**Kick-off memo: full-size bipedal humanoid robot**

Universities and development labs that study walking and two-handed work want a robot of adult size. It has to use the rooms, shelves and tools that people use. We will build it for them as a complete, battery-powered machine.

**Targets**
- Volume: about 50 a year. It's a premium product; function comes before cost.
- Height: 1,700 mm, within 50 mm either way. Mass: 48 kg ready to run.
- Movement: 44 driven axes in all, including two five-finger hands.
- Arms: 2 kg in each hand with the arm stretched out level. Reach of at least 650 mm from shoulder to fingertips.
- Legs: it stands on one leg with both hands loaded, and steps up 150 mm in the same state.
- Supply: 48 V from its own battery, for 1.4 hours at an average of 300 W.
- Stop: a person behind the robot can cut the power to all drives with one button. The robot must then hold its posture and not fold up.
- Hoist: customers hang the robot from a lab hoist while they test. The sling has two hooks and comes down on both sides of the neck. It must go on and off with all covers fitted.
- Wiring: no loops that catch on furniture or on the robot's own limbs.
- Environment: dry indoor floors with ordinary dust.

**Our shop**

We are a small robot builder with our own machining and assembly. There is no money for moulds or dies at this volume. Our printers take pieces up to 300 mm long.

Please come back with a layout, the sizing of every joint, and a plain list of what meets these targets and what doesn't.

# The design

Axes: x to the robot's left, y to its back, z up.

**1. What the body has to hold**

I expect about 54.5 kg, more than the brief allows, so I size the joints for that. With 2 kg in each hand the load is 58.5 kg × 9.81 = 574 N.

- Hip roll, on one leg: the hips stand 107 mm from the middle, so 574 N × 0.107 m = 61 N m.
- Knee, stepping up 150 mm: thigh 422 and shank 378 mm fold from 800 to 650 mm. The knee then stands 233 mm off the line from hip to ankle: 574 × 0.233 = 134 N m.
- Ankle pitch, weight on the front edge of the sole: 574 × 0.189 = 108 N m.
- Shoulder, arm level: payload 2 × 9.81 × 0.61 = 12 N m, and about 5.1 kg of arm and hand centred some 0.3 m out add 15. Total 27 N m.
- Waist pitch, both arms level: 2 × 27 N m, and about 23 kg × 9.81 × 0.05 m because arms, trunk and head stand ahead of the axis. That is about 65 N m before the trunk leans.
- Elbow and arm yaw: payload 2 × 9.81 × 0.38 = 7.5 N m; even the whole arm's 5.1 kg at 0.2 m would add only 10.
- Wrist: hand and payload, 2.5 × 9.81 × 0.115 = 2.8 N m.
- Ankle roll, weight on the sole's side edge: 574 × 0.044 = 25 N m.
- Hip pitch and yaw, waist yaw and roll, neck: still to be worked out.

**2. Sharing out 44 axes**

Six in each leg, seven in each arm, three each in waist and neck make 32. Two bought hands with six actuators each make up the rest.

**3. One hollow rotary module in six sizes**

The alternative for the legs is a linear screw drive. At the knee, on a 60 mm lever, it needs about 97 mm of stroke for 108° of travel. Its leverage falls to 59 % at both ends, and no wire can pass through it. It would also be a second family of drives. I use one rotary design everywhere: frameless motor, strain wave gear, crossed roller output bearing, spring-applied brake, two encoders and a driver board round an open bore.

| Size | Rated / peak, N m | Used at |
|---|---|---|
| A | 6.5 / 16 | neck, forearm twist, wrist |
| B | 20 / 37 | arm yaw, elbow |
| C | 33 / 57 | shoulder, ankle roll |
| D | 53 / 110 | hip yaw, ankle pitch, waist yaw and roll |
| E | 85 / 195 | hip roll and pitch |
| F | 80 / 180 | knee, waist pitch |

The knee settles size F. D peaks at 110 N m and fails the 134 N m step. E is strong enough, but it is 104 mm across instead of 80, and its gear, motor and brake weigh 1,910 g against 1,232 g. F keeps D's diameter and takes a longer, high-torque gear of 120 to 1. It shares D's output flange, board and cover.

Ball bearings carry the motor shaft. The shaft is 42CrMo4, hardened and ground for the seal's lip. Housings, shields and flanges are turned from 7075.

**4. An ankle that is driven from the calf**

A module on each ankle axis would put two bodies of 80 and 68 mm diameter into the same crossing. Only the roll module stays there, in a gimbal. The pitch module sits 253 mm higher, where it also costs less to swing, and tilts the gimbal through a 62 mm crank, a push rod and a 66 mm lever.

With the ankle straight, the effective arms are 61.0 and 61.9 mm, so the ankle gets 112 N m at peak against 108 needed. Those 4 % rest on an estimated mass and an unconfirmed gear, so the controller must keep the weight behind the edge. The ratio changes with the angle:
- Toe fully down: 0.72, which leaves 79 N m.
- Toe fully up: 1.75, or 192 N m. The rod then carries 110 N m / 0.028 m = 3.9 kN; its ends bear 10 kN.

Each rod pin is a shoulder screw whose 8 mm ground shoulder runs on into a reamed eye. It bends at 3,940 N × 6 mm / 50 mm³ = 470 MPa, which class 12.9 steel bears (yield point 1,080 MPa). At the same peak the sole's front edge pushes up with 192 N m / 0.189 m = 1,016 N, 151 mm ahead of the foot post. The post is 44 × 12 mm at its root: 1,016 N × 151 mm / 1,056 mm³ = 145 MPa before the notch effect, so its front runs out in a 6.5 mm fillet. 7075-T6 endures only about 160 MPa in the long run, so the post's fatigue life is to be worked out.

**5. A wrist that is tilted by belt**

The same crowding occurs at the wrist. The pitch module sits 100 mm up the forearm and drives the gimbal 1 to 1 through a toothed belt on 28-tooth pulleys. A bearing on an eccentric tensions it.

**6. Links between the modules**

Links are milled from 7075-T6. Castings would need tooling that 50 robots don't pay for. Each link has a pilot bore, a bolt circle and a reamed dowel hole for each module. The dowels carry the stored zero angle into the robot.

- The hip yoke's two ribs, 19 × 24.5 mm each, see 195 N m / 3,800 mm³ = 51 MPa.
- The waist cross, 70 × 12 mm at its narrow place, sees 180 N m / 1,680 mm³ = 107 MPa.
- Two alike chest plates of 4 mm 6061-T6, 80 mm apart, join waist, shoulders and neck. The battery stands between them, the computer in front and the power board behind.

**7. Covers without moulds**

Shells are printed in PA12 with 2.5 mm walls, the foot covers with 2 mm. Torso and thigh are longer than 300 mm, so they are split into sections that lap by 15 mm on a 1.5 mm tongue, then bonded, filled and painted as one. Black insets are bonded into recesses. The visor must be clear resin, because the depth camera looks through it; the model still shows it black. The pelvis stays uncovered.

**8. Wires through the joints**

Six chains of 48 V and CAN leave the power board: legs (30 A fuses), waist (20 A), arms (15 A) and neck (4 A). Each runs from module to module, through the bores where it can. A lead is held on both sides of a joint it crosses and lies loose between, so that each wire twists by itself. There are no hoses.

**9. Bought parts**

Gears, motors, brakes, bearings, seals, encoder rings, hands, battery, computer, camera, attitude sensor, rod ends, belts, switches, eye bolts and screws.

**Making**
- Links, pulleys and foot plates: milled.
- Module housings, shields, flanges, tubes and covers: turned, then drilled and, where needed, milled. Shafts: turned, hardened, ground.
- Push rods: sawn bar, tapped at both ends.
- Soles: cut from 3 mm rubber sheet.
- Shells and insets: nylon powder printing. Visor: resin printing, polished.
- Boards: FR4, placed and reflowed.

**Assembly**
1. Build each module on the bench. Press cam and brake hub on while both shaft ends are open. Store the zero.
2. Bolt the waist yaw module into the pelvis bridge, then build waist, torso base, battery, chest plates, computer and power board.
3. Build the legs from the hip down.
4. Wire shoulders and neck on the bench, where their inner sockets lie open, and fit them between the chest plates.
5. Add arms, hands and head. Thread and tie the leads.
6. Tension the wrist belts, screw on the shells, then check the zeros and test the stop.

For service, the shells come off with screws, and the rear covers open to the driver boards.

**Check against the brief**
- Height: met. 1,696 mm in its bent-knee stance, 1,708 mm with straight legs.
- Mass 48 kg: missed. I estimate 54.5 kg, to be weighed. Steel shafts, brakes, strong knees and stiff links cost this. The 32 sets of gear, motor and brake alone weigh 24 kg, so I see no cheap way to shed 6.5 kg. Question to the buyer: can the labs work with 54.5 kg?
- 44 axes: met.
- 2 kg in each hand: met at the shoulder, 27 against 33 N m rated, the elbow, at most 17.5 against 20, and the wrist, 2.8 against 6.5. Leaning forward with both arms out uses up most or all of the waist's 80 N m, so the controller must limit the lean; to be tested.
- Reach: met, 717 mm to the slightly bent fingertips.
- One leg: met at hip roll, 61 against 85 N m. Balance is to be tested.
- 150 mm step: knee torque suffices, 134 against 180 N m, but only as a short peak above the rated 80. How long the motor bears that is to be worked out and tested.
- Run time: met by calculation with a new pack. 300 W × 1.4 h = 420 Wh from a pack of 48 V × 10 Ah = 480 Wh. With less than 88 % of that usable it's missed, so cut-off and ageing are to be worked out.
- Stop: met while it stands, missed in mid-stride. The button on the back opens the drive contactors and the brakes close. The knee's holds 1.4 × 120 = 168 N m, against 134 in the 150 mm step; a deeper crouch on one leg can exceed it, so the controller must not allow one. The hands have no brakes of ours, and a load could push plain actuator screws back and drop, so we order hands whose screws lock themselves. Whether they keep their grip is to be tested, as is stopping in mid-stride. In mid-stride the locked robot can topple onto the person behind it, so the button must tell the controller to set the second foot down and stand, and each of the two contactors needs its own fixed-time relay, which holds it in just long enough for that, so that one stuck relay can't keep the drives live; that time is to be worked out, and the drives stay live for it.
- Hoist: missed until there is a bow for the sling. The eyes' strength and access are met: two M8 eye bolts of 140 kg each stand in the collar's opening. They are 110 mm apart under a head 168 mm wide, so the sling needs a rigid bow that reaches round it from behind and pulls both eyes straight up; ropes spread by a bar would pull across the rings, which such bolts must not bear. We must supply the bow with each robot; its size is to be worked out, and the controller must keep the head forward in the sling, because at its full 60° turn it would strike the bow.
- Wiring: short lengths show at some joints; snagging is to be tested.
- Dust: gears and output bearings are sealed, and plugs close the hip and knee covers. The waist and neck drives' rear covers have no plugs, so dust on their boards is to be tested. The open pelvis will need wiping.
- 50 a year: no moulds needed, but the shop hours for 50 × 32 = 1,600 modules are to be worked out.
- Cost: not costed.

Weak spots that stay open:
- The gear supplier still has to confirm the peak torques before we order.
- At full toe-up and peak torque, the rod puts 3.2 kN on the ankle bearing beside it, and the ground another 0.5 kN. That is all of its 3.7 kN static rating. A full roll moment at the same time adds 57 N m / 0.09 m = 0.6 kN and exceeds it, so the controller must not allow both at once. It must also cap the ankle there at the 108 N m needed, which cuts the 3.7 kN to 3.7 × 108 / 192 = 2.1 kN.
- Push-off weakens as the toe goes down, to 79 N m. Tiptoe takes 574 × 0.095 = 55 N m; what a stride adds is to be worked out.
- The feet have no force sensor; ground contact is read from the twist between each module's two encoders. If that proves too coarse, the feet need one.

**Still open: a stop without a fall or a dropped load**

The model that follows has neither the relays nor the bow. The relays and the hands' grip hold up release, and until both pass their tests the robot walks only in the sling. The bow must therefore be ready before the first walk.

design.py (build123d, millimetres) builds the pieces and their assembly, and ends with product, the parts list, where each made piece names the folder of its shop programs. Its other words: bodies: what moves as one, the first standing still; joins: how the copies of a body hold; joints: a tree, each at 0 in the pose drawn; loops: pins that close a linkage; couples: gears, screws, belts and cables; order: each copy with the way it comes from, and how far; show: about six seconds of the product at work; yearly: how many are made in a year; spec: the ratings, loads, sizes and flows of such a product; drives: what moves each axis; tools: tool points with their payload; balances: it walks, flies, swims or balances; harnesses: wires and cables with their ends, holds and runs, cut to length; tolerances: datums, sizes and fits that matter, by piece. Part 1 of 4:

FILE: design.py
"""A full-size humanoid with 44 axes: 32 hollow strain wave joint modules, milled links, printed shells and two bought hands.

x points to the robot's left, y to its back. Each link is drawn straight, about its own joint, for the left side.
"""
import math
from collections import defaultdict, namedtuple
from dataclasses import dataclass
from functools import cache, partial
from itertools import accumulate

from build123d import *


# ---------------------------------------------------------------- skeleton
HIP_X, HIP_DROP, YAW_BACK = 107, 85, 22  # hip centre from the middle; below and ahead of the yaw module's face
THIGH, SHANK, ANKLE_HEIGHT = 422, 378, 68
WAIST_AT = (0, 10, 83)  # waist yaw face, from the pelvis
WAIST_ROLL_Z, WAIST_PITCH_Z = 62, 92  # each above the axis before it
SHOULDER_X, CHEST_Y, SHOULDER_Z, NECK_Z = 168, -50, 194, 241  # from the waist pitch axis
ARM_YAW_DROP, ELBOW_DROP, TWIST_DROP, WRIST_DROP = 127, 105, 118, 147
NECK_ROLL_Z, HEAD_AT = 38, (0, -28, 105)
NOD_AT = Vector(0, -40, -15)  # neck pitch axis from the head's centre: the chin clears the chest
CALF_AT, CRANK, CRANK_RISE, LEVER, LEVER_RISE, ROD_X = (0, 2, -125), 62, 10, 66, 20, 28  # ankle linkage
BELT_PITCH, PULLEY_TEETH, BELT_SPAN, BELT_X = 5, 28, 100, (38.5, 47.5)  # belt 5MGT-360-9
# Bearing 6002 on an eccentric beside the centre line, which takes up belts of 357 to 363; at the angle set, the teeth of the two strands pass 9 apart
IDLER, IDLER_ASIDE, IDLER_THROW, IDLER_SET = (15, 32, 9), 9.2, 2.4, 90

# The stance, in degrees from straight
LEG_SPREAD, HIP_BEND, KNEE_BEND, HEAD_TILT = 2.5, 10, 19, 2
ARM_SWING, ELBOW_BEND, FINGER_CURL = 2, 10, 80
ARM_SPREAD = {"left": 10.5, "right": 10}

PLAY, PRESS, BEARING_FIT, BOND = 0.04, 0.03, 0.01, 0.05  # on the diameter: a pilot's clearance, a press fit, a tight bearing seat, a glue line
SLIP, THIN_FIT = 0.02, 0.005  # likewise: the play of a dowel or a bonded bearing ring, and the grip of a 67 series bearing on its shaft
LEAD, EDGE_BREAK = 0.3, 0.3  # lead-in chamfer; the chamfer on the edges of a milled piece that is too long to tumble
WALL, INSET, GLUE_GAP, SEAM = 2.5, 1.3, 0.15, 0.3  # shells: wall, depth of a panel's recess, its glue, gap at a seam

# ISO 4762 by thread: pitch, head diameter, key, clearance hole, counterbore
Thread = namedtuple("Thread", "pitch head key clear sink")
METRIC = {2: Thread(0.4, 3.8, 1.5, 2.4, 4.2), 2.5: Thread(0.45, 4.5, 2, 2.9, 5), 3: Thread(0.5, 5.5, 2.5, 3.4, 6),
          4: Thread(0.7, 7, 3, 4.5, 7.5), 5: Thread(0.8, 8.5, 4, 5.5, 9), 6: Thread(1, 10, 5, 6.6, 11), 8: Thread(1.25, 13, 6, 9, 14)}
TAPPING, TAPPING_L, TAPPING_PILOT = 2.9, 9.5, 2.3  # the screw for printed bosses
LENGTHS = (4, 5, 6, 8, 10, 12, 14, 16, 20, 25, 30, 35, 40)


def polar(radius, degrees):
    return radius * math.cos(math.radians(degrees)), radius * math.sin(math.radians(degrees))


def longest(room):
    return max(length for length in LENGTHS if length <= room)


# ---------------------------------------------------------------- joint modules
@dataclass(eq=False)
class Module:
    """One size of joint module. z runs from the output face to the rear cover; the outer socket looks along +x."""
    size: str
    d: float  # over the gear
    body_d: float  # over the motor housing
    ring_t: float  # the link that carries the case
    plate_t: float  # the link on the output
    case: tuple  # pilot, bolt circle, thread, screws between gear and housing
    output: tuple  # pilot, bolt circle, thread
    dowels: tuple  # in the case and in the output: diameter, length, how far it stands out
    gear: tuple  # frame size, pitch diameter, width of the teeth, length of the cup, how deep its boss lies in the output bearing
    race: tuple  # crossed rollers: diameter, width
    motor: tuple  # stator diameter, stack, air gap diameter, rotor bore, end winding
    bearings: tuple  # of the motor shaft, and of the cable tube inside it
    brake: tuple  # N m, diameter, length
    torque: tuple  # rated and peak at the output, rated at the motor, N m
    grams: tuple  # gear unit, motor, brake; estimates
    wall: float  # from the end of the cup to the front bearing; only the smallest cam has no room for the seal's boss
    rear: str = None  # the size whose output flange, board and cover it shares
    ratio: int = 100

    def __post_init__(self):
        self.large, self.rear = self.d >= 80, self.rear or self.size
        (self.shaft_d, self.bearing_d, self.bearing_w), (self.tube_d, self.guide_d, _) = (THIN_BEARINGS[name] for name in self.bearings)
        self.seal_d, self.seal_w = SEALS[self.shaft_d]
        self.stator_d, self.stack = self.motor[:2]
        self.flange_d, self.hub_d, self.spigot_d = self.race[0] - 1, self.tube_d + 6, round(self.gear[1]) + 3
        self.z_case = self.ring_t + 1
        self.z_cup = self.z_case + self.race[1]
        self.z_boss, self.boss_d = self.z_cup - self.gear[4], round(0.62 * self.gear[1])
        self.z_teeth = self.z_boss + self.gear[3]
        self.z_spline, self.z_pilot, self.z_housing = self.z_teeth - self.gear[2], self.z_teeth + 0.4, self.z_teeth + 1.5
        self.z_front = self.z_teeth + self.wall  # front bearing
        self.z_seal = self.z_front - 0.6 - self.seal_w
        self.z_cam = self.z_spline - 2.5, self.z_seal - 0.4  # the cam's seat, up to its shoulder
        self.z_stack = self.z_front + self.bearing_w + 0.5
        self.z_rear = self.z_stack + self.stack + 1  # rear bearing
        self.z_shield = self.z_rear + self.motor[4] + 1
        self.z_brake = max(self.z_shield + 0.5, self.z_rear + self.bearing_w + 1)
        self.z_magnet = self.z_brake + self.brake[2] + 0.5  # end of the motor shaft
        self.z_guide = self.z_magnet - 1 - self.bearing_w  # the cable tube's bearing
        self.z_track = self.z_magnet + 2  # face of both encoder rings, and end of the cable tube
        self.z_board = self.z_track + 2
        self.z_cover = self.z_board + BOARD_T
        self.cover_room, self.boss, self.opening, self.window = (11, 4.2, 40, 17.5) if self.large else (5.9, 3.7, 25, 15)
        self.roof = 1.4 if self.large else 1
        self.length = self.z_cover + self.cover_room + self.roof
        self.cover_thread = 2.5 if self.large else 2
        self.cover_circle = self.body_d - 2 * self.cover_thread - 0.5
        self.brake_d, self.brake_hub, self.brake_flats = self.brake[1], self.shaft_d + 3.4, self.shaft_d + 2
        self.room_d, self.board_d, self.board_bore = self.cover_circle - self.cover_thread - 2.1, self.body_d - 0.4, BOARD_BORES[self.large]
        self.outer_mouth, self.inner_mouth = self.body_d / 2 - (2.5 if self.large else 1.4), INNER_MOUTHS[self.rear]  # the two sockets
        self.branch_mouth = self.tube_d / 2 + 5  # the socket on board D that feeds a small module
        self.phase_pins = [polar(self.stator_d / 2 - 2.5, a) for a in (76, 90, 104)]
        self.brake_pins = [polar(max(self.brake_d / 2 - 1.2, self.tube_d / 2 + 11.5), a) for a in (263, 277)]


# Gears, motors, brakes and encoder rings are bought to the maker's drawing
BOARD_T, BOARD_BORES, PIN_D, COLLAR_D, BOLTS, REGISTER = 1.6, (12, 18), 1, 2, 8, 1.2
CLAMP_LIP, GROMMET_NECK, WAY_GROMMET_L = 0.6, 3, 10
THIN_BEARINGS = {"6700": (10, 15, 4), "6701": (12, 18, 4), "6703": (17, 23, 4), "6704": (20, 27, 4), "6705": (25, 32, 4), "6706": (30, 37, 4)}
SEALS = {17: (23, 3), 20: (26, 4), 25: (32, 4), 30: (37, 4)}  # series G by shaft: outside, width
INNER_MOUTHS = {"A": 10.5, "B": 13, "C": 16, "D": 21.5, "E": 26}  # from the axis; the lead turns into the bore ahead of its plug
# A bus socket and the nets on its pins in turn. The contacts of a pole share the current: 12.5 A each in Micro-Fit+, 3 A in PHD, 2 A in PH
Socket = namedtuple("Socket", "kind nets")
CAN = ("CANH", "CANL")
HEAVY = Socket("Micro-Fit 2x4", ("+48V",) * 3 + CAN[:1] + ("GND",) * 3 + CAN[1:])
MEDIUM = Socket("JST PHD 2x6", ("+48V", "GND") * 5 + CAN)
LIGHT = Socket("JST PH 6", ("+48V",) * 2 + ("GND",) * 2 + CAN)
BRANCH = Socket("JST PHD 2x4", ("FUSED_8A", "GND") * 3 + CAN)
BRANCHES = Socket("JST PHD 2x5", ("FUSED_8A", "GND") * 3 + CAN + ("FUSED_4A",) * 2)
SOCKETS = {"A": {"J1": LIGHT, "J2": LIGHT}, "B": {"J1": MEDIUM, "J2": BRANCHES}, "C": {"J1": MEDIUM, "J2": MEDIUM},
           "D": {"J1": HEAVY, "J2": HEAVY, "J4": BRANCH}, "E": {"J1": HEAVY, "J2": HEAVY}}
# A to E have short cups of the catalogue lengths. The driver's current limit keeps each peak within the repeated peak of such a cup: 19, 37, 57, 110 and 233 N m
A = Module("A", 48, 48, 5, 4, (37, 43, 2, 4), (16, 26, 2), ((2, 6, 2.5), (2, 12, 2.5)), (14, 35.6, 4, 11, 1), (34, 5),
           (38, 7, 25.5, 19, 2.5), ("6703", "6700"), (0.15, 29, 7), (6.5, 16, 0.1), (134, 50, 18), 4)
B = Module("B", 58, 58, 7, 7, (45, 52, 2.5, 8), (18, 33, 3), ((2, 6, 2.5), (3, 16, 3)), (17, 43.2, 5, 12.5, 1), (42, 7),
           (47, 10, 33, 20, 3), ("6703", "6700"), (0.4, 38, 8), (20, 37, 0.3), (240, 115, 43), 1.5)
C = Module("C", 68, 68, 6, 6, (53, 61, 3, 8), (24, 40, 3), ((3, 8, 3.5), (4, 16, 3.5)), (20, 50.8, 6, 14, 1), (50, 8),
           (55, 10, 40, 23, 3), ("6704", "6701"), (0.7, 45, 9.5), (33, 57, 0.5), (365, 160, 72), 1.5)
D = Module("D", 80, 80, 7, 8, (65, 73, 3, 8), (30, 50, 4), ((4, 10, 4), (5, 20, 4.5)), (25, 63.5, 7, 17, 1.5), (62, 9),
           (66, 10, 49, 28, 3.5), ("6705", "6703"), (1.6, 55, 10), (53, 110, 0.8), (600, 235, 112), 2)
E = Module("E", 104, 95, 10, 10, (85, 95, 4, 8), (36, 62, 5), ((4, 10, 4), (6, 24, 5)), (32, 81.3, 9, 22, 2), (77, 11),
           (84, 13, 62, 34, 5), ("6706", "6704"), (2, 66, 13), (85, 195, 1.4), (1245, 450, 215), 3)
# Knee and waist pitch ask more than a short cup of size 25 gives: F has the high-torque gear of full length, rated 87 N m and 217 at its peak
F = Module("F", 80, 80, 7, 10, (65, 73, 3, 16), (30, 50, 4), ((4, 10, 4), (5, 20, 4.5)), (25, 63.5, 10, 34, 3), (62, 9),
           (66, 12, 49, 28, 3.5), ("6705", "6703"), (1.4, 55, 10), (80, 180, 1), (845, 275, 112), 2, "D", 120)

WAYS = {"+x": Vector(1, 0, 0), "-x": Vector(-1, 0, 0), "+y": Vector(0, 1, 0), "-y": Vector(0, -1, 0), "+z": Vector(0, 0, 1), "-z": Vector(0, 0, -1)}


def facing(at, z, x=None):
    return Plane(Vector(at), x_dir=WAYS[x or ("+y" if z[1] == "x" else "+x")], z_dir=WAYS[z]).location


class Seat(namedtuple("Seat", "m place dowel")):
    """Where a module sits, from its joint's centre."""

    def at(self, *centre):
        return self._replace(place=Pos(*centre) * self.place)

    @property
    def output(self):
        """The output face, with x toward its dowel."""
        return Plane(self.place.position, x_dir=WAYS[self.dowel], z_dir=Plane(self.place).z_dir).location


# Output face, the way to the rear cover, the way the outer socket looks, and the side on which the output's dowel stands
HIP_YAW = Seat(D, facing((0, 0, 0), "+z", "+y"), "-y")
HIP_ROLL = Seat(E, facing((0, 70, 0), "+y", "+z"), "+x")
HIP_PITCH = Seat(E, facing((-26, 0, 0), "+x", "-z"), "-y")
KNEE = Seat(F, facing((-34, 0, 0), "+x", "+z"), "+z")
CALF = Seat(D, facing((21, 0, 0), "-x", "+z"), "-y")
ANKLE_ROLL = Seat(C, facing((0, -32, 0), "+y", "-x"), "-z")
WAIST_YAW = Seat(D, facing((0, 0, 0), "-z", "+y"), "-y")
WAIST_ROLL = Seat(D, facing((0, 54, 0), "-y", "-x"), "+z")
WAIST_PITCH = Seat(F, facing((-39, 0, 0), "+x", "+y"), "-z")
SHOULDER_PITCH = Seat(C, facing((-56, 0, 0), "-x", "+y"), "-y")
SHOULDER_ROLL = Seat(C, facing((0, 30, 0), "-y", "-z"), "+x")
ARM_YAW = Seat(B, facing((0, 0, 0), "+z", "-y"), "+x")
ELBOW = Seat(B, facing((-30, 0, 0), "+x", "+z"), "+z")
TWIST = Seat(A, facing((0, 0, 0), "+z", "+y"), "+x")
WRIST_DRIVE = Seat(A, facing((34, 0, 0), "-x", "+z"), "+z")
WRIST_ROLL = Seat(A, facing((0, -26, 0), "+y", "-x"), "-z")
NECK_YAW = Seat(A, facing((0, 0, 0), "-z", "+y"), "+y")
NECK_ROLL = Seat(A, facing((0, -26, 0), "+y", "+x"), "-z")
NECK_PITCH = Seat(A, facing((-27, 0, 0), "+x", "+y"), "-z")

# ---------------------------------------------------------------- skins: z, x0, x1, y0, y1, fullness
TORSO_ROWS = ((-156, -66, 66, -50, 66, 2.4), (-135, -80, 80, -63, 80, 2.5), (-105, -92, 92, -77, 92, 2.6), (-50, -107, 107, -100, 100, 2.7),
              (12, -118, 118, -127, 95, 2.8), (64, -125, 125, -145, 86, 2.8), (128, -131, 131, -153, 72, 2.8), (194, -134, 134, -143, 54, 2.8),
              (230, -130, 130, -124, 34, 2.7), (252, -108, 108, -102, 16, 2.5), (266, -66, 66, -74, -4, 2.2))
HEAD_ROWS = ((-127, -16, 16, -122, -88, 2.2), (-116, -36, 36, -130, -55, 2.2), (-86, -57, 57, -134, 0, 2.2), (-48, -73, 73, -135, 48, 2.3),
             (-9, -80, 80, -136, 70, 2.3), (42, -82, 82, -135, 78, 2.3), (78, -78, 78, -126, 70, 2.3), (106, -61, 61, -104, 48, 2.2),
             (124, -39, 39, -77, 20, 2.1), (134, -10, 10, -41, -16, 2))
THIGH_ROWS = ((-378, -42, 68, -58, 40, 3), (-328, -44, 71, -65, 46, 2.9), (-260, -47, 78, -71, 54, 2.8), (-194, -51, 89, -75, 62, 2.7),
              (-130, -55, 97, -76, 68, 2.7), (-80, -57, 100, -74, 70, 2.7), (-18, -54, 94, -66, 66, 2.7))
SHANK_ROWS = ((-338, -34, 36, -36, 34, 2.8), (-300, -35, 40, -40, 36, 2.6), (-243, -43, 49, -48, 46, 2.5), (-180, -63, 56, -57, 62, 2.9),
              (-125, -69, 55, -60, 64, 3.5), (-88, -67, 52, -56, 56, 3.1), (-52, -52, 46, -44, 42, 2.8))
SHOULDER_ROWS = ((-126, -37, 37, -40, 43, 2.6), (-65, -42, 42, -48, 47, 3), (-20, -42, 43, -54, 51, 3.9), (0, -42, 43, -54.5, 51, 4),
                 (16, -40, 40, -53.5, 50, 3.9), (30, -31.5, 31.5, -48.5, 45, 3.6), (39, -18, 18, -39, 35, 3.3), (42.5, -6, 6, -25, 22, 3))
UPPER_ARM_ROWS = ((-88, -33, 36, -32, 32, 3), (-48, -35, 36, -36, 35, 2.8), (-1, -36, 36, -39, 40, 2.6))
FOREARM_ROWS = ((-117, -34, 34, -33, 33, 2.8), (-74, -40, 39, -38, 38, 2.7), (-35, -44, 46, -40, 41, 3.2), (-5, -44, 47.5, -40, 41, 3.8), (22, -43, 46.5, -37, 38, 3.8))
CUFF_ROWS = ((-114, -26, 34, -27, 27, 3.8), (-55, -36, 37, -31, 31, 4.4), (-1, -35, 38, -33, 33, 3.4))
# The foot runs along z from heel to toe here, and only its upper half is used.
FOOT_ROWS = ((-62, -10, 10, -12, 12, 3), (-55, -26, 26, -18, 18, 3.2), (-30, -41, 41, -22, 22, 3.6), (15, -44, 44, -27, 27, 3.2), (48, -45, 45, -36, 36, 2.6),
             (90, -46, 46, -28, 28, 2.6), (140, -47, 47, -19, 19, 3), (170, -39, 39, -16, 16, 3.2), (187, -24, 24, -14, 14, 3.2), (193, -9, 9, -10, 10, 3))

# Black insets, seen from the front: x, z, corner radius
BELLY_PANEL = ((62, -170), (70, 52, 10), (60, 68, 4))
THIGH_PANEL = ((-70, -120), (-70, -316), (33, -320, 26), (41, -128, 18))
BLISTER_X = -6.5  # the inner side of the calf's hood over the crank and its nut
SHANK_INSET = 1.55  # this long thin inlay is thicker than the others
SHANK_STRIPE = ((4, -30), (4, -228, 24), (-80, -175), (-80, -226), (19, -276, 24), (19, -30))
SHOULDER_PANEL = ((-60, -62), (-60, -130), (-1, -130), (-1, -62, 5))
UPPER_ARM_PANEL = ((-60, 5), (-60, -46), (2, -40, 8), (4, 5))
# Half of the visor, seen from this angle to its side, so that its edge stands square to the skin; it counts from this y on the middle of the face
VISOR, VISOR_SLANT, VISOR_Y = ((27, -104, 21), (58, -54, 70), (83, 17, 30), (85, 72, 12)), 45, -135
CUFF_STRIPE, FIN_STRIPE = ((13, -120), (22, -120), (24, 5), (15, 5)), (44, 52, -150, -26)
FIN_X, FIN_HALF, FIN_TOP = (22, 54), 29.5, -14  # the belt case on the outer side of the forearm
TORSO_SIDE, CHEST_BLOCK = 123, (44, ((-140, 104), (-166, 117, 2), (-148, 156), (-140, 156)))
THIGH_BULGE, EAR = ((62, -8, -128), 53), ((38, 8, 22), 44)  # centre and radius of a ball
EAR_CREST, CHEEK_CREASE = ((48, -4, 38), 36), ((-46, -30, 0.7), (-86, 26, 0.7))  # a ball likewise; the ends of a groove in y and z
FLANK_SLIT, SHANK_CREASE = ((-4, -122, 1.6), (-16, -133, 1.6)), ((33, -45, 0.7), (33, -168, 0.7))  # likewise, the second in x and z
VENT_D, FLANK_VENTS, SHOULDER_VENT, THIGH_VENT, THIGH_PINHOLE = 4, ((-4, -10), (-22, -28), (-20, -47)), (5, -65), (65, -230), (2.5, -42, -102)
BACK_FITTINGS = {"Stop button": ((0, 62, 172), 35), "Main switch": ((42, 60, 172), 25), "Charge socket": ((-42, 60, 172), 25)}  # place and seat


# ---------------------------------------------------------------- sketches and features
CUT, KEEP, FAR = Mode.SUBTRACT, Mode.INTERSECT, 400


def disc(d, u=0, v=0):
    with BuildSketch() as sketch:
        with Locations((u, v)):
            Circle(d / 2)
    return sketch.sketch


def outline(*corners):
    """A polygon through (u, v), or (u, v, radius) where the corner is round."""
    with BuildSketch() as sketch:
        with BuildLine():
            Polyline(*[c[:2] for c in corners], close=True)
        make_face()
        for u, v, radius in (c for c in corners if len(c) == 3 and c[2]):
            fillet(sketch.vertices().sort_by_distance((u, v, 0))[0], radius)
    return sketch.sketch


def rect(u0, u1, v0, v1, radius=0):
    return outline((u0, v0, radius), (u1, v0, radius), (u1, v1, radius), (u0, v1, radius))


def web(corner, u, v, radius):
    """The fillet in an inside corner whose two faces run the ways u and v, each +1 or -1."""
    with BuildSketch() as sketch:
        with Locations(Vector(corner) + Vector(u, v) * radius / 2):
            Rectangle(radius, radius)
        with Locations(Vector(corner) + Vector(u, v) * radius):
            Circle(radius, mode=CUT)
    return sketch.sketch


def both(*half):
    """The corners of an outline that is symmetric about u = 0."""
    return [*half, *[(-c[0], *c[1:]) for c in reversed(half)]]


def wrap(*circles):
    """The outline that a band takes anticlockwise round circles (u, v, radius); radius 0 is a corner, a negative one a hollow."""
    spans = []
    for (u0, v0, r0), (u1, v1, r1) in zip(circles, circles[1:] + circles[:1]):
        way = math.atan2(v1 - v0, u1 - u0) - math.asin((r1 - r0) / math.hypot(u1 - u0, v1 - v0))
        s, c = math.sin(way), math.cos(way)
        spans.append(((u0 + r0 * s, v0 - r0 * c), (u1 + r1 * s, v1 - r1 * c), (c, s)))
    with BuildSketch() as sketch:
        with BuildLine():
            for (start, end, way), (onward, _, _) in zip(spans, spans[1:] + spans[:1]):
                Line(start, end)
                if math.dist(end, onward) > 1e-6:
                    TangentArc(end, onward, tangent=way)
        make_face()
    return sketch.sketch


def prism(axis, start, end, sketch):
    """A sketch in (y, z), (x, z) or (x, y), drawn out along x, y or z."""
    plane = {"x": Plane.YZ.offset(start), "y": Plane.XZ.offset(-start), "z": Plane.XY.offset(start)}[axis]
    return Solid.extrude(plane * sketch.face(), WAYS["+" + axis] * (end - start))


def slab(axis, start, end, *sketches, mode=Mode.ADD):
    for sketch in sketches:
        add(prism(axis, start, end, sketch), mode=mode)


def chamfered(corners):
    """The (radius, z) points of a turned section with corners (diameter, z) or (diameter, z, chamfer)."""
    points = []
    for k, (d, z, *size) in enumerate(corners):
        for other in (corners[k - 1], corners[(k + 1) % len(corners)]) if size else ():
            reach = size[0] / math.hypot((other[0] - d) / 2, other[1] - z)
            points.append((d / 2 + (other[0] - d) / 2 * reach, z + (other[1] - z) * reach))
        points += [] if size else [(d / 2, z)]
    return points


def turned(*corners, mode=Mode.ADD):
    with BuildSketch(Plane.XZ) as section:
        with BuildLine():
            Polyline(*chamfered(corners), close=True)
        make_face()
    revolve(section.sketch, Axis.Z, mode=mode)


def ring(bore, d, z0, z1, mode=Mode.ADD):
    turned((bore, z0), (d, z0), (d, z1), (bore, z1), mode=mode)


def peg(place, d, z0, z1):
    return place * Solid.make_cylinder(d / 2, z1 - z0, Plane.XY.offset(z0))


# A screw: the place under its head (z points out of the work), thread, length, how much of that it clamps, depth of its counterbore
Screw = namedtuple("Screw", "place d length grip sunk")


def screws(points, out, d, length, grip, sunk=0):
    return [Screw(facing(p, out), d, length, grip, sunk) for p in points]


def moved(place, group):
    return [s._replace(place=place * s.place) for s in group]


def bolt_circle(circle, count, z, out, *screw, first=0.5):
    return screws([(*polar(circle / 2, 360 * (k + first) / count), z) for k in range(count)], out, *screw)


def clearance_holes(group, wider=0):
    add([peg(s.place, METRIC[s.d].clear + wider, -s.grip, 0) for s in group], mode=CUT)
    if group[0].sunk:
        add([peg(s.place, METRIC[s.d].sink + wider, 0, s.sunk) for s in group], mode=CUT)


def tapped_holes(group):
    """Drilled four pitches past the screw's tip."""
    add([peg(s.place, s.d, -s.length - 4 * METRIC[s.d].pitch, -s.grip) for s in group], mode=CUT)


def case_screws(seat):
    m = seat.m
    _, circle, d, _ = m.case
    grip = m.ring_t - d
    return moved(seat.place, bolt_circle(circle, BOLTS, 1 + d, "-z", d, longest(grip + 2.4 * d), grip, d))


def output_screws(seat, thick=None, sunk=None):
    m = seat.m
    _, circle, d = m.output
    sunk = d if sunk is None else sunk
    grip = (thick or m.plate_t) - sunk
    return moved(seat.place, bolt_circle(circle, BOLTS, -grip, "-z", d, longest(grip + m.z_cup - 0.5), grip, sunk))


def pilot_bore(place, d, depth):
    """An H7 bore with its lead-in, from z = 0 down."""
    add([peg(place, d, -depth, 0), place * Solid.make_cone(d / 2, d / 2 + LEAD, LEAD, Plane.XY.offset(-LEAD))], mode=CUT)


def case_dowel(m):
    return Pos(m.case[1] / 2, 0)


def output_dowel(m):
    return Pos(m.output[1] / 2, 0)


def case_seat(seat, lead=True):
    """Room for the module, the bore for its pilot, its dowel and its sunk screws. Where no tool reaches the mouth, the pilot's own chamfer leads it in."""
    m = seat.m
    add(peg(seat.place, m.d + 0.6, m.z_case, m.length + 1), mode=CUT)
    if lead:
        pilot_bore(seat.place * Pos(0, 0, m.z_case), m.case[0], m.z_case)
    else:
        add(peg(seat.place, m.case[0], 0, m.z_case), mode=CUT)
    add(peg(seat.place * case_dowel(m), m.dowels[0][0] + SLIP, 1, m.z_case), mode=CUT)
    clearance_holes(case_screws(seat))


def output_seat(seat, group):
    m, thick = seat.m, group[0].grip + group[0].sunk
    pilot_bore(seat.place, m.output[0], thick)
    add(peg(seat.output * output_dowel(m), m.dowels[1][0] + SLIP, -thick, 0), mode=CUT)
    clearance_holes(group)


def mirrored(piece):
    with BuildPart() as other:
        add(piece.mirror(Plane.YZ))
    return other.part


# ---------------------------------------------------------------- lofted skins
def smooth(rows, count):
    """Rows at even steps, on curves that pass through the given ones without overshoot."""
    steps = [math.hypot(b[0] - a[0], max(abs(v - u) for u, v in zip(a[1:5], b[1:5]))) for a, b in zip(rows, rows[1:])]
    rates = [[(v - u) / h for u, v in zip(a, b)] for a, b, h in zip(rows, rows[1:], steps)]
    slopes = [rates[0], *([2 * p * q / (p + q) if p * q > 0 else 0 for p, q in zip(a, b)] for a, b in zip(rates, rates[1:])), rates[-1]]
    starts, out = [0, *accumulate(steps)], []
    for i in range(count):
        s = i * starts[-1] / (count - 1)
        k = max(j for j in range(len(steps)) if starts[j] <= s)
        h = steps[k]
        t = (s - starts[k]) / h
        out.append([(1 + 2 * t) * (1 - t) ** 2 * a + t * (1 - t) ** 2 * h * p + t * t * (3 - 2 * t) * b + t * t * (t - 1) * h * q
                    for a, b, p, q in zip(rows[k], rows[k + 1], slopes[k], slopes[k + 1])])
    return out


def oval(z, x0, x1, y0, y1, fullness):
    """A section: fullness 2 is an ellipse, 4 nearly a rectangle."""
    points = []
    for k in range(24):
        c, s = polar(1, 15 * (k + 4))
        r = (abs(c) ** fullness + abs(s) ** fullness) ** (-1 / fullness)
        points.append(Vector((x0 + x1 + (x1 - x0) * r * c) / 2, (y0 + y1 + (y1 - y0) * r * s) / 2, z))
    return Wire([Edge.make_spline(points, periodic=True, parameters=list(range(25)))])


@cache
def skin(rows, depth=0, closed=(False, False)):
    """The solid through rows (z, x0, x1, y0, y1, fullness), or what lies deeper than depth under its surface."""
    rows = smooth(rows, 2 * len(rows) + 2)
    sections = []
    for k, row in enumerate(rows):
        before, after = rows[max(k - 1, 0)], rows[min(k + 1, len(rows) - 1)]
        leans = [math.atan2((after[i] - before[i]) * (-1) ** i, after[0] - before[0]) for i in range(1, 5)]
        rise = depth * math.sin(sum(leans) / 4)
        if k in (0, len(rows) - 1):
            rise = (1 if k == 0 else -1) * (depth if closed[k > 0] else -depth / 4)
        sides = [row[i] - (-1) ** i * (depth - rise * math.sin(a)) / math.cos(a) for i, a in enumerate(leans, 1)]
        sections.append(oval(row[0] + rise, *sides, row[5]))
    return Solid.make_loft(sections)


# ---------------------------------------------------------------- pieces of a joint module
def gear_screws(m):
    _, circle, d, count = m.case
    stack = m.z_housing - m.z_case
    length = longest(min(stack + d - 0.5, 10 * d))
    grip = length - 2 * d
    return bolt_circle(circle, count, m.z_housing - grip, "-z", d, length, grip, stack - grip, first=count / (4 * BOLTS))


def gear_pins(m, top):
    """The gear unit's own four hardened pins, reamed through spline and outer ring together. They bear the peak torque without the screws' friction."""
    return [peg(Pos(*polar(m.case[1] / 2, 45 + 90 * k)), m.dowels[0][0], m.z_spline, top) for k in range(4)]


def cover_screws(m):
    d = m.cover_thread
    length = longest(m.length - m.z_shield + 1.8 * d)
    grip = min(length - 2 * d, m.length - m.z_shield - d)
    return bolt_circle(m.cover_circle, 4, m.z_shield + grip, "+z", d, length, grip)


def through_holes(circle, count, d, first=0.5):
    with PolarLocations(circle / 2, count, 360 * first / count):
        Cylinder(d / 2, 300, mode=CUT)


def flange_section(m):
    pilot, hub, seat, bore = m.output[0] - PLAY, m.hub_d + PRESS, m.tube_d + 1, m.tube_d - 2
    return [(bore, -2, 1.2), (pilot, -2, LEAD), (pilot, 0), (m.flange_d, 0, LEAD), (m.flange_d, m.z_case, LEAD), (hub, m.z_case),
            (hub, m.z_case + 4, LEAD), (seat, m.z_case + 4, LEAD), (seat, 2), (bore, 2)]


def make_output_flange(m):
    with BuildPart() as flange:
        turned(*flange_section(m))
        through_holes(m.output[1], BOLTS, METRIC[m.output[2]].clear)
        with BuildSketch() as slot:  # it backs the dowel against torque, and leaves its distance from the pressed hub free
            with Locations(output_dowel(m)):
                SlotCenterToCenter(1, m.dowels[1][0] + SLIP)
        extrude(slot.sketch, m.z_case, mode=CUT)
    return flange.part


def tube_section(m):
    bore, body, journal = m.tube_d - 2, m.tube_d + 1 + PRESS, m.tube_d - SLIP
    return [(bore, 2), (body, 2, LEAD), (body, m.z_guide), (journal, m.z_guide), (journal, m.z_track, 0.2), (bore, m.z_track)]


def make_cable_tube(m):
    with BuildPart() as tube:
        turned(*tube_section(m))
    return tube.part


def make_dowel(d, length):
    with BuildPart() as dowel:
        turned((0, 0), (d, 0, d / 10), (d, length, d / 10), (0, length))
    return dowel.part


def make_cover_plug(m, hole=0):
    """Shuts the opening of a rear cover that no shell hides; with a hole it is a grommet, whose neck grips the lead."""
    neck = [(hole + 5, 0.8), (hole + 5, GROMMET_NECK), (hole, GROMMET_NECK, 0.5), (hole, 0), (m.opening - 2, 0), (m.opening - 2, -m.roof)]
    dish = [(m.opening - 10, 0.8), (m.opening - 12, 0.8 - m.roof), (0, 0.8 - m.roof), (0, -m.roof)]
    with BuildPart() as plug:
        turned((m.opening + 0.3, -m.roof, LEAD), (m.opening + 0.3, 0), (m.opening + 3, 0), (m.opening + 3, 0.8, 0.5), *(neck if hole else dish))
    return plug.part


def make_lead_clamp(hole, bore):
    """A strain relief in the driver board's bore, so that no twist reaches the crimps. The lead turns into it over a funnel. It is drawn as moulded"""
    seat, lip, top, nose, end = hole + 0.3, hole + 1.6, BOARD_T + CLAMP_LIP, 1.6 * bore, -0.7 * bore
    with BuildPart() as clamp:
        turned((bore, end), (nose, end, LEAD), (nose, -CLAMP_LIP), (lip, -CLAMP_LIP, 0.5), (lip, 0), (seat, 0), (seat, BOARD_T), (lip, BOARD_T), (lip, top), (bore, top, 0.4 * bore))
    return clamp.part


def make_way_grommet(hole, bore):
    """A strain relief in the hip yoke's cable way"""
    with BuildPart() as grommet:
        turned((bore, -WAY_GROMMET_L, 0.8), (hole + 0.3, -WAY_GROMMET_L, 0.8), (hole + 0.3, 0), (hole + 3, 0), (hole + 3, 1.5), (bore, 1.5, 0.8))
    return grommet.part


def make_cable_bush(bore):
    """Keeps the wires off the edge of a tube or hole."""
    with BuildPart() as bush:
        turned((bore - 1, -3), (bore - BOND, -3, 0.2), (bore - BOND, 0), (bore + 2, 0), (bore + 2, 1), (bore - 1, 1, 0.7))
    return bush.part


def make_roller_inner_ring(m):
    with BuildPart() as inner:
        turned((m.hub_d, m.z_case, 0.5), (m.race[0] - 0.1, m.z_case), (m.race[0] - 0.1, m.z_cup), (m.boss_d, m.z_cup), (m.boss_d, m.z_boss), (m.hub_d, m.z_boss))
        through_holes(m.output[1], BOLTS, m.output[2])
        d, length, proud = m.dowels[1]
        add(peg(output_dowel(m), d - BEARING_FIT, 0, length - proud), mode=CUT)
    return inner.part


def make_roller_outer_ring(m):
    """Its register centres the circular spline. The pins are drawn as one with it"""
    pilot, circle, d, _ = m.case
    floor = m.z_spline - REGISTER - 0.2
    with BuildPart() as outer:
        turned((m.race[0], m.z_case - 1.5), (pilot - PLAY, m.z_case - 1.5, LEAD), (pilot - PLAY, m.z_case), (m.d, m.z_case), (m.d, m.z_spline),
               (m.spigot_d, m.z_spline), (m.spigot_d, floor), (m.gear[1] + 1, floor), (m.gear[1] + 1, m.z_cup - 0.1), (m.race[0], m.z_cup - 0.1))
        through_holes(circle, BOLTS, d)
        clearance_holes(gear_screws(m))
        d, length, proud = m.dowels[0]
        add(peg(case_dowel(m), d - BEARING_FIT, 0, m.z_case + length - proud), mode=CUT)
        add(gear_pins(m, m.z_housing - 0.5))
    return outer.part


def make_circular_spline(m):
    """Its fine teeth and those of the flexspline are smooth faces here"""
    teeth, relief, spigot, nose = m.gear[1] + 0.1, m.gear[1] + 1, m.spigot_d - SLIP, m.z_spline - REGISTER
    with BuildPart() as spline:
        turned((teeth, m.z_spline), (relief, m.z_spline), (relief, nose), (spigot, nose), (spigot, m.z_spline), (m.d, m.z_spline), (m.d, m.z_housing),
               (m.spigot_d, m.z_housing), (m.spigot_d, m.z_teeth), (teeth, m.z_teeth))
        through_holes(m.case[1], m.case[3], METRIC[m.case[2]].clear, first=m.case[3] / (4 * BOLTS))
        add(gear_pins(m, m.z_housing), mode=CUT)
    return spline.part


def make_flexspline(m):
    """Only its boss bears on the output ring, so the diaphragm is free to flex."""
    d, floor = m.gear[1] - 0.1, m.z_cup + 0.3
    with BuildPart() as cup:
        turned((m.hub_d, m.z_boss), (m.boss_d, m.z_boss), (m.boss_d, floor), (d, floor), (d, m.z_teeth), (d - 1.2, m.z_teeth), (d - 1.2, floor + 0.5), (m.hub_d, floor + 0.5))
    return cup.part


def make_wave_generator(m):
    """The cam with its thin ball bearing."""
    d, bore, (z0, z1) = m.gear[1] - 1.5, m.shaft_d - 2, m.z_cam
    pocket = [(0.65 * d, m.z_teeth), (0.65 * d, z1)] if z1 < m.z_teeth - 0.1 else []
    with BuildPart() as cam:
        turned((bore, z0), (m.shaft_d + 5, z0), (m.shaft_d + 5, m.z_spline), (d, m.z_spline), (d, m.z_teeth), *pocket, (bore, z1, 0.2))
    return cam.part


def housing_section(m):
    z, seat, pilot, bearing, lip = m.z_housing, m.stator_d + BOND, m.spigot_d - PLAY, m.bearing_d + SLIP, m.seal_d - 2
    step = [(m.d, z + 10.5), (m.body_d, z + 10.5 + (m.d - m.body_d) / 2)] if m.d > m.body_d else []
    boss = [(m.seal_d + 3, m.z_seal), (m.seal_d + 3, m.z_pilot)] if m.z_seal < m.z_teeth else []
    return [(m.seal_d, m.z_seal, LEAD), *boss, (pilot, m.z_pilot, 0.2), (pilot, z), (m.d, z, LEAD), *step, (m.body_d, m.z_shield, LEAD), (seat, m.z_shield, LEAD), (seat, m.z_stack),
            (m.stator_d - 2, m.z_stack), (m.stator_d - 2, m.z_stack - 1), (bearing, m.z_stack - 1, LEAD), (bearing, m.z_front),
            (lip, m.z_front), (lip, m.z_seal + m.seal_w), (m.seal_d, m.z_seal + m.seal_w)]


def make_motor_housing(m):
    with BuildPart() as housing:
        turned(*housing_section(m))
        ring(min(m.bearing_d + 4, m.motor[2] - 0.1), m.stator_d - 2, m.z_stack - m.motor[4] - 0.3, m.z_stack, mode=CUT)  # room for the end winding
        tapped_holes(gear_screws(m))
        tapped_holes(cover_screws(m))
    return housing.part


def make_grease_seal(shaft):
    """Its lip is drawn as moulded, before the shaft stretches it."""
    outside, width = SEALS[shaft]
    with BuildPart() as seal:
        turned((shaft - 0.4, 0.8), (shaft + 1, 0.6), (shaft + 2, width - 1), (outside - 2, width - 1), (outside - 2, 0), (outside + 0.15, 0), (outside + 0.15, width, LEAD), (shaft + 1, width))
    return seal.part


def make_stator(m):
    """Laminations and potted windings, with three pins that reach the driver board. Their collars insulate them in the end shield, which clocks the stator by them before its epoxy sets."""
    _, stack, gap, _, end = m.motor
    z0, z1, coil = m.z_stack, m.z_stack + stack, m.stator_d - 2.8
    with BuildPart() as stator:
        turned((gap + 0.5, z0 - end), (coil, z0 - end), (coil, z0), (m.stator_d, z0, LEAD), (m.stator_d, z1), (coil, z1), (coil, z1 + end), (gap + 0.5, z1 + end))
        add([peg(Pos(*p), COLLAR_D, z1, m.z_brake + 5) for p in m.phase_pins])
        add([peg(Pos(*p), PIN_D, z1, m.z_cover + 0.8) for p in m.phase_pins])
    return stator.part


def make_rotor(m):
    with BuildPart() as rotor:
        turned((m.motor[3], m.z_stack), (m.motor[2] - 0.5, m.z_stack), (m.motor[2] - 0.5, m.z_stack + m.stack), (m.motor[3], m.z_stack + m.stack, LEAD))
    return rotor.part


def shaft_seats(m):
    """What is ground after hardening, as (diameter, from, to): for the cam, seal and front bearing, rotor, rear bearing and brake hub, and inside for the tube's bearing."""
    journal, z1 = m.shaft_d + THIN_FIT, m.z_stack + m.stack
    return [(m.shaft_d - 2 + SLIP, *m.z_cam), (journal, m.z_cam[1], m.z_stack - 0.5), (m.motor[3] - BOND, m.z_stack, z1), (journal, m.z_rear, m.z_magnet), (m.guide_d + SLIP, m.z_guide - 0.5, m.z_magnet)]


def shaft_section(m, stock=0):
    """stock: what the lathe leaves on the diameter for grinding."""
    (cam, nose, z0), (journal, _, z1), (seat, z2, z3), _, (guide, z4, end) = shaft_seats(m)
    cam, journal, seat, guide = cam + stock, journal + stock, seat + stock, guide - stock
    shoulder, collar, throat, bore = m.shaft_d + 1.6, m.motor[3] + 1.6, m.tube_d + 2, m.guide_d - 1
    return [(throat, nose), (cam, nose, LEAD), (cam, z0), (journal, z0, 0.5), (journal, z1), (shoulder, z1), (shoulder, z2), (seat, z2), (seat, z3), (collar, z3), (collar, z3 + 0.6),
            (shoulder, z3 + 0.6), (shoulder, m.z_rear), (journal, m.z_rear), (journal, end, 0.2), (guide, end, 0.2), (guide, z4), (bore, z4), (bore, z0 + 2, 0.8), (throat, z0 + 2)]


def make_motor_shaft(m):
    with BuildPart() as shaft:
        turned(*shaft_section(m))
    return shaft.part


def make_bearing_inner(bore, outside, width):
    with BuildPart() as inner:
        race = bore + 0.32 * (outside - bore)
        turned((bore, 0, LEAD), (race, 0), (race, width), (bore, width, LEAD))
    return inner.part


def make_bearing_outer(bore, outside, width):
    """With the balls and shields."""
    with BuildPart() as outer:
        race, rim = bore + 0.32 * (outside - bore) + 0.1, outside - 0.4 * (outside - bore)
        turned((race, 0.2), (rim, 0.2), (rim, 0), (outside, 0, LEAD), (outside, width, LEAD), (rim, width), (rim, width - 0.2), (race, width - 0.2))
    return outer.part


def shield_section(m):
    pilot, hub, seat, z = m.stator_d + BOND - PLAY, m.bearing_d + 2.4, m.bearing_d + SLIP, m.z_shield
    return [(seat, m.z_rear, LEAD), (hub, m.z_rear), (hub, z - 1.5), (pilot, z - 1.5, LEAD), (pilot, z), (m.body_d, z, LEAD), (m.body_d, m.z_board), (m.room_d, m.z_board),
            (m.room_d, m.z_brake + 1.5), (m.brake_d + BOND, m.z_brake + 1.5, LEAD), (m.brake_d + BOND, m.z_brake), (m.bearing_d - 2, m.z_brake),
            (m.bearing_d - 2, m.z_rear + m.bearing_w + 0.15), (seat, m.z_rear + m.bearing_w + 0.15)]


def make_end_shield(m):
    with BuildPart() as shield:
        turned(*shield_section(m))
        clearance_holes(cover_screws(m))
        add([peg(Pos(*p), COLLAR_D + 0.1, 0, m.length) for p in m.phase_pins], mode=CUT)
    return shield.part


def make_brake_magnet(m):
    """Back plate, a gap for the disc, then armature, springs and coil, drawn released. A tab on the stator's middle collar clocks it, and two pins reach the driver board."""
    z, top, bore, slot = m.z_brake, m.z_brake + m.brake[2], m.brake_hub + 0.8, m.brake_d - 2
    (x, y), reach = m.brake_pins[1], m.phase_pins[1][1]
    with BuildPart() as magnet:
        turned((bore, z), (m.brake_d, z, LEAD), (m.brake_d, top), (bore, top), (bore, z + 2.3), (slot, z + 2.3), (slot, z + 1), (bore, z + 1))
        slab("z", z + 3, z + 4, rect(-1.8, 1.8, m.brake_d / 2 - 1, reach + 1.8))
        slab("z", z + 3, z + 4, disc(COLLAR_D + 0.1, 0, reach), mode=CUT)
        slab("z", top - 3, top, rect(-x - 1, x + 1, y - 1.2, 2 - m.brake_d / 2))
        add([peg(Pos(*p), PIN_D, top - 1, m.z_cover + 0.8) for p in m.brake_pins])
    return magnet.part


def hub_outline(m, play=0):
    with BuildSketch() as sketch:
        Circle((m.brake_hub + play) / 2)
        Rectangle(m.brake_flats + play, m.brake_flats + play, mode=KEEP)
    return sketch.sketch


def make_brake_hub(m):
    """Pressed on the shaft up to the rear bearing's inner ring; four flats drive the disc."""
    z = m.z_rear + m.bearing_w
    with BuildPart() as hub:
        slab("z", z, z + 1, disc(m.shaft_d + 1.6))
        slab("z", z + 1, m.z_brake + 4, hub_outline(m))
        slab("z", z, m.z_magnet, disc(m.shaft_d + THIN_FIT - SLIP), mode=CUT)
    return hub.part


def make_brake_disc(m):
    """It slides on the hub's flats, so that the springs clamp both its faces."""
    with BuildPart() as rotor:
        slab("z", m.z_brake + 1.15, m.z_brake + 2.15, disc(m.brake_d - 3))
        slab("z", m.z_brake, m.z_magnet, hub_outline(m, 0.06), mode=CUT)
    return rotor.part


def make_motor_magnet(m):
    """A steel cup on the end of the motor shaft, which is z = 0. Its floor screens the magnet track from the brake, and its inner wall from the output's ring, 2 away."""
    top, bore, hub, lip, track = m.z_track - m.z_magnet, m.shaft_d + PRESS, m.shaft_d + 2, m.guide_d + 0.6, m.tube_d + 15
    with BuildPart() as magnet:
        turned((bore, -3), (hub, -3), (hub, 0), (track + 6, 0), (track + 6, top), (track, top), (track, 0.5), (lip, 0.5), (lip, 0), (bore, 0))
    return magnet.part


def make_output_magnet(m):
    """Its hub stops on the inner ring of the cable tube's bearing."""
    z, top, hub, track = m.z_guide + m.bearing_w - m.z_magnet, m.z_track - m.z_magnet, m.tube_d + 1.4, m.tube_d + 11
    with BuildPart() as magnet:
        turned((m.tube_d, z), (hub, z), (hub, top - 1), (track, top - 1), (track, top), (m.tube_d, top))
    return magnet.part


def make_driver_board(m):
    with BuildPart() as board:
        ring(m.board_bore, m.board_d, 0, BOARD_T)
        through_holes(m.cover_circle, 4, m.cover_thread + 0.2)
        add([peg(Pos(*p), PIN_D + 0.2, 0, BOARD_T) for p in m.phase_pins + m.brake_pins], mode=CUT)
        if m.large:
            slab("z", 0, BOARD_T, *[disc(3, mouth - 4.6, y) for mouth in (m.outer_mouth, -m.inner_mouth) for y in (-2.35, 2.35)], mode=CUT)  # pegs of the Micro-Fit sockets
    return board.part


def cover_section(m):
    top = m.cover_room + m.roof
    return [(m.opening, 0), (m.body_d, 0), (m.body_d, top, 3 if m.large else 1.2), (m.opening, top, LEAD)]


def make_rear_cover(m):
    group = moved(Pos(0, 0, -m.z_cover), cover_screws(m))
    with BuildPart() as cover:
        turned(*cover_section(m))
        with BuildSketch() as room:
            Circle(m.body_d / 2 - (3 if m.large else 1.6))
            with PolarLocations(m.cover_circle / 2, 4, 45):
                Circle(m.boss, mode=CUT)
            fillet(room.vertices(), 2.6)
            Rectangle(m.body_d, m.window, align=(Align.MIN, Align.CENTER))  # window of the outer socket
        extrude(amount=m.cover_room, mode=CUT)
        with BuildSketch(Plane.XY.offset(group[0].place.position.Z)):  # notches for the screw heads
            with PolarLocations(m.cover_circle / 2 + 5, 4, 45):
                SlotCenterToCenter(10, 5.2)
        extrude(amount=m.length, mode=CUT)
        clearance_holes(group)
    return cover.part


# ---------------------------------------------------------------- pelvis and legs
HIP_YOKE_T, HIP_RIB_Z, HIP_SADDLE, FOOT_POST_T, HIP_WAY_D, HIP_WAY_Z = 9, 60.5, 10, 12, 12, 68
HIP_YAW_SCREWS = output_screws(HIP_YAW.at(0, YAW_BACK, HIP_DROP), HIP_DROP - HIP_RIB_Z, HIP_DROP - HIP_RIB_Z - 4.5)
HIP_STEP = 1.5  # the upper and lower screws of the roll flange stand this much lower, clear of the thigh; a driver reaches none beside the pitch flange
HIP_ROLL_SCREWS = [s for s in output_screws(HIP_ROLL, E.plate_t, 0) if s.place.position.X > 20] + [s for s in output_screws(HIP_ROLL, E.plate_t - HIP_STEP, 0) if abs(s.place.position.X) < 20]
HIP_PITCH_SCREWS = output_screws(HIP_PITCH, 19, 0)
KNEE_SCREWS, CRANK_SCREWS, FOOT_POST_SCREWS = output_screws(KNEE), output_screws(CALF), output_screws(ANKLE_ROLL, FOOT_POST_T, 4)
THIGH_X, THIGH_HALF, THIGH_DEEP, SPINE_X, SPINE_HALF, SPINE_TOP, WEB = (-33, -7), 21, 12, (-9, 15), 19, -56, 6  # the frames under the leg shells
SADDLE_TIP_R = 0.8  # on the tips of the thigh frame's two saddles
CALF_RING, YOKE_Z, CHEEK_X, ANKLE_BEARING = 89, (53, 65), (41, 51), (20, 37, 9)  # bearing 6904
SOLE_T, FOOT_PLATE_T, FOOT_FILLET, TIE_HOLE = 3, 8, 6.5, 3.4
SOLE_Z = SOLE_T - ANKLE_HEIGHT
FOOT_TOP = SOLE_Z + FOOT_PLATE_T
# Rod end M8, ISO 12240-4 series K
ROD_END_D = 8  # bore in the ball (H7)
ROD_END_TH = 8  # thread
ROD_END_PITCH = 1.25  # thread pitch
ROD_END_B = 12  # ball width
ROD_END_C = 9  # eye width
ROD_END_HEAD = 24  # eye diameter
ROD_END_BALL = 15.88  # ball diameter
ROD_END_H = 42  # ball's centre to the end of the stud
ROD_END_TL = 25  # thread length
# Shoulder screw 8 x 25, ISO 7379
SHOULDER_SCREW_D = 8  # shoulder diameter, h8
SHOULDER_SCREW_L = 25  # shoulder length, +0.25 / 0
SHOULDER_SCREW_M = 6  # thread, major diameter
SHOULDER_SCREW_PITCH = 1  # thread pitch
SHOULDER_SCREW_B = 11  # thread length below the shoulder, neck included
SHOULDER_SCREW_NECK = 4.58  # neck diameter between thread and shoulder
SHOULDER_SCREW_NECKW = 2.6  # neck length, without thread
SHOULDER_SCREW_RELIEF = 2  # grinding relief under the head, where the shoulder doesn't guide
SHOULDER_SCREW_HEAD = 13  # head diameter
SHOULDER_SCREW_K = 5.5  # head height
SHOULDER_SCREW_HEX = 4  # hexagon socket, across flats
SHOULDER_SCREW_SOCKET = 3.3  # socket depth
CRANK_PIN, LEVER_PIN, ROD_END_IN, ROD_D = polar(CRANK, CRANK_RISE), polar(LEVER, LEVER_RISE), 14, 12
ROD_REACH = Vector(CALF_AT[1], SHANK + CALF_AT[2]) + CRANK_PIN - LEVER_PIN  # from the lower ball to the upper one, in y and z
ROD_SPAN = ROD_REACH.length
KNEE_CHEEK_SCREWS = screws([(3, y, 56 - THIGH) for y in (-13, 13)], "+x", 5, 20, 10)

SPINE_SCREWS = screws([(x, y, SPINE_TOP + 7) for x in (-3, 9) for y in (-12, 12)], "+z", 5, 16, 7, 5)
YOKE_SCREWS = screws([(x, y, YOKE_Z[1] - 7) for x in (-3, 9) for y in (-12, 12)], "-z", 5, 16, 7, 5)
CHEEK_SCREWS = screws([(CHEEK_X[0] + 5, y, sum(YOKE_Z) / 2) for y in (-5.5, 5.5)], "+x", 5, 16, 5, 5)
CHEEK_DOWEL, CHEEK_DOWELS = (4, 10), [facing((CHEEK_X[0] - 5, y, sum(YOKE_Z) / 2), "+x") for y in (-13.5, 13.5)]
FOOT_SCREWS = screws([(x, y, SOLE_Z + 4) for x in (-14, 14) for y in (-58, -37)], "-z", 4, 12, 4, 4)
# The ground shoulder of each rod pin runs through the ball and on through a reamed eye, so that its thread and neck only clamp
PIN_EYE, PIN_WASHER_T = 13.5, 1.6
CRANK_PIN_AT, LEVER_PIN_AT = facing((ROD_X + ROD_END_B / 2, *CRANK_PIN), "+x"), facing((ROD_X - ROD_END_B / 2, *LEVER_PIN), "-x")  # under the head


def shell_screws(points, half_width, d=3, length=8):
    """The screws of a front and a back shell half, into the two edges of a frame."""
    return [screws([(x, way * (half_width + WALL), z) for x, z in points], out, d, length, WALL) for way, out in ((-1, "-y"), (1, "+y"))]


THIGH_SHELL_SCREWS = shell_screws([(-19, -100), (-19, -160), (-19, -334)], THIGH_HALF)
SHANK_SHELL_SCREWS = [group[k:] for k, group in enumerate(shell_screws([(0, -76), (-3, -292)], SPINE_HALF))]  # at the back the crank swings where the upper one would stand


def make_pelvis_bridge():
    _, y, top = WAIST_AT
    with BuildPart() as bridge:
        with BuildSketch(Plane.XY.offset(10)) as plan:
            with Locations((-HIP_X, 0), (HIP_X, 0), (0, y)):
                Circle(43)
            with Locations((0, 5)):
                Rectangle(2 * HIP_X, 46)
            fillet(plan.vertices().filter_by(lambda v: abs(abs(v.Y - 5) - 23) < 0.01), 10.5)
        extrude(amount=40)
        slab("z", 1, 10, disc(86, -HIP_X), disc(86, HIP_X))
        slab("z", 50, top - 1, disc(86, 0, y))
        slab("z", 10, 42, wrap((0, y - 7, 37), (0, y, 37)))  # a seam across the front of the middle drum
        for seat in (HIP_YAW.at(-HIP_X, 0, 0), HIP_YAW.at(HIP_X, 0, 0), WAIST_YAW.at(*WAIST_AT)):
            case_seat(seat)
        slab("z", 0, 60, rect(45.5, 61.5, -7, 17, 7.9), rect(-61.5, -45.5, -7, 17, 7.9), mode=CUT)
        slab("z", 0, 20, rect(-9.5, 9.5, y + 30, y + 50), mode=CUT)  # the waist module's outer socket
    return bridge.part


def make_hip_yoke():
    """From the yaw module's output to the case of the roll module behind the hip."""
    front = HIP_ROLL.place.position.Y + 1
    back, under = front + E.ring_t, HIP_DROP - HIP_YOKE_T
    with BuildPart() as yoke:
        slab("y", front, back + HIP_SADDLE, wrap((0, 0, 54), (31, HIP_DROP, 0), (-31, HIP_DROP, 0)))
        slab("y", back, FAR, rect(-60, 60, -60, 26), mode=CUT)  # what stays is a saddle over the module
        slab("z", HIP_RIB_Z, HIP_DROP, wrap((0, YAW_BACK, 31), (31, back, 0), (-31, back, 0)))
        slab("x", -40, 40, outline((-20, 0), (52, 0), (52, HIP_RIB_Z), (17, under + 3, 10.5), (-20, under + 3)), mode=CUT)  # the pitch module swings up under it
        slab("y", YAW_BACK, front, rect(-12, 12, 0, under, 7.2), mode=CUT)  # cable channel between the two ribs
        case_seat(HIP_ROLL)
        output_seat(HIP_YAW.at(0, YAW_BACK, HIP_DROP), HIP_YAW_SCREWS)
        slab("y", front, FAR, disc(HIP_WAY_D, 0, HIP_WAY_Z), mode=CUT)  # cable way
        slab("y", front, back, rect(-30, 30, -60, -50), mode=CUT)  # the thigh swings back under it
    return yoke.part


def make_hip_cross():
    """From the roll module's output round to the pitch module's output on the inner side."""
    back, face = HIP_ROLL.place.position.Y, HIP_PITCH.place.position.X
    outer = face - HIP_PITCH_SCREWS[0].grip
    with BuildPart() as cross:
        slab("y", back - E.plate_t, back, wrap((0, 0, 38), (outer, 38, 0), (outer, -38, 0)))
        slab("x", outer, outer + E.plate_t, wrap((0, 0, 38), (back, -38, 0), (back, 38, 0)))
        slab("x", outer, face, disc(76))
        for way in (1, -1):
            slab("z", way * 23.5, way * 40, rect(-28, 60, 38, back - E.plate_t + HIP_STEP, 10.5), mode=CUT)
        output_seat(HIP_ROLL, HIP_ROLL_SCREWS)
        output_seat(HIP_PITCH, HIP_PITCH_SCREWS)
        slab("x", outer, 0, rect(46, back - 4, -5.5, 5.5, 5.2), mode=CUT)  # cable way
        slab("x", outer, face, disc(TIE_HOLE, 41, -4), disc(TIE_HOLE, 41, 4), mode=CUT)
    return cross.part


def make_thigh_frame():
    """A channel that deepens toward the hip and ends in a saddle under the hip module and one over the knee module. The mill breaks its edges."""
    (x0, x1), half = THIGH_X, THIGH_HALF
    hip, hip_tips, knee_tips = HIP_PITCH.place.position.X + 1, -24, 20 - THIGH
    with BuildPart() as frame:
        with BuildSketch(Plane.YZ.offset(x0)) as side:
            add([wrap((0, 0, 54), (0, -10, 51)), rect(-half, half, -THIGH, 0), wrap((0, -THIGH, 42), (0, 6 - THIGH, 40))])
            fillet(side.vertices().filter_by(lambda v: abs(abs(v.X) - half) < 0.01), 10.5)
        extrude(amount=THIGH_DEEP - x0)
        slab("y", -60, 60, outline((x0 - 1, 60), (x0 - 1, -96), (hip, -62, 20), (hip, 60)), mode=CUT)
        slab("y", -60, 60, outline((x1, -THIGH - 60), (THIGH_DEEP + 1, -THIGH - 60), (THIGH_DEEP + 1, -60), (x1, -340, 20)), mode=CUT)
        slab("x", hip + E.ring_t, THIGH_DEEP, rect(-60, 60, hip_tips, 60), mode=CUT)
        slab("x", x0 + F.ring_t, x1, rect(-60, 60, -THIGH - 60, knee_tips), mode=CUT)
        slab("x", x0 + 4, THIGH_DEEP, *[rect(WEB - half, half - WEB, low, high, 6.5) for high, low in ((-105, -155), (-165, -217), (-221, -273), (-277, -329))], mode=CUT)
        slab("x", hip + 5, THIGH_DEEP, rect(WEB - half, half - WEB, -95, -68, 6.5), mode=CUT)
        slab("x", x1, THIGH_DEEP, rect(WEB - half, half - WEB, -329, -105, 6.5), mode=CUT)  # the lead lies on the cross ribs
        for y in (-56, 48):  # two blind holes in the rim of the hip ring; they are in front on either leg
            slab("y", y, y + 8, *[disc(TIE_HOLE, hip + E.ring_t / 2, z) for z in (-7, 7)], mode=CUT)
        case_seat(HIP_PITCH)
        case_seat(KNEE.at(0, 0, -THIGH))
        fillet(frame.edges().filter_by(Axis.X).filter_by(lambda e: round(e.center().Z, 2) in (hip_tips, knee_tips)), SADDLE_TIP_R)
        tapped_holes(KNEE_CHEEK_SCREWS + sum(THIGH_SHELL_SCREWS, []))
    return frame.part


@cache
def make_knee_cheek():
    """A guard round the knee module's housing, which shows as a flat plate in front of it."""
    with BuildPart() as cheek:
        slab("x", THIGH_X[1], 3, outline((-46, 30), (-42, 30), (-42, 44, 6.5), (21, 44), (21, 66, 4), (-46, 66, 4)))
        slab("y", -46, -42, outline((THIGH_X[1], -26), (48, -26, 8), (48, 62, 10), (THIGH_X[1], 62)))
        slab("y", -47, -42, disc(TIE_HOLE, 19, 28), mode=CUT)
        slab("x", 3, 14, outline((-46, -26), (-34, -26), (12, 20), (12, 48), (-42, 48, 6.5), (-42, 62), (-46, 62)))
        slab("x", -10, 50, disc(D.d + 0.6), mode=CUT)
        clearance_holes(moved(Pos(0, 0, THIGH), KNEE_CHEEK_SCREWS))
    return cheek.part
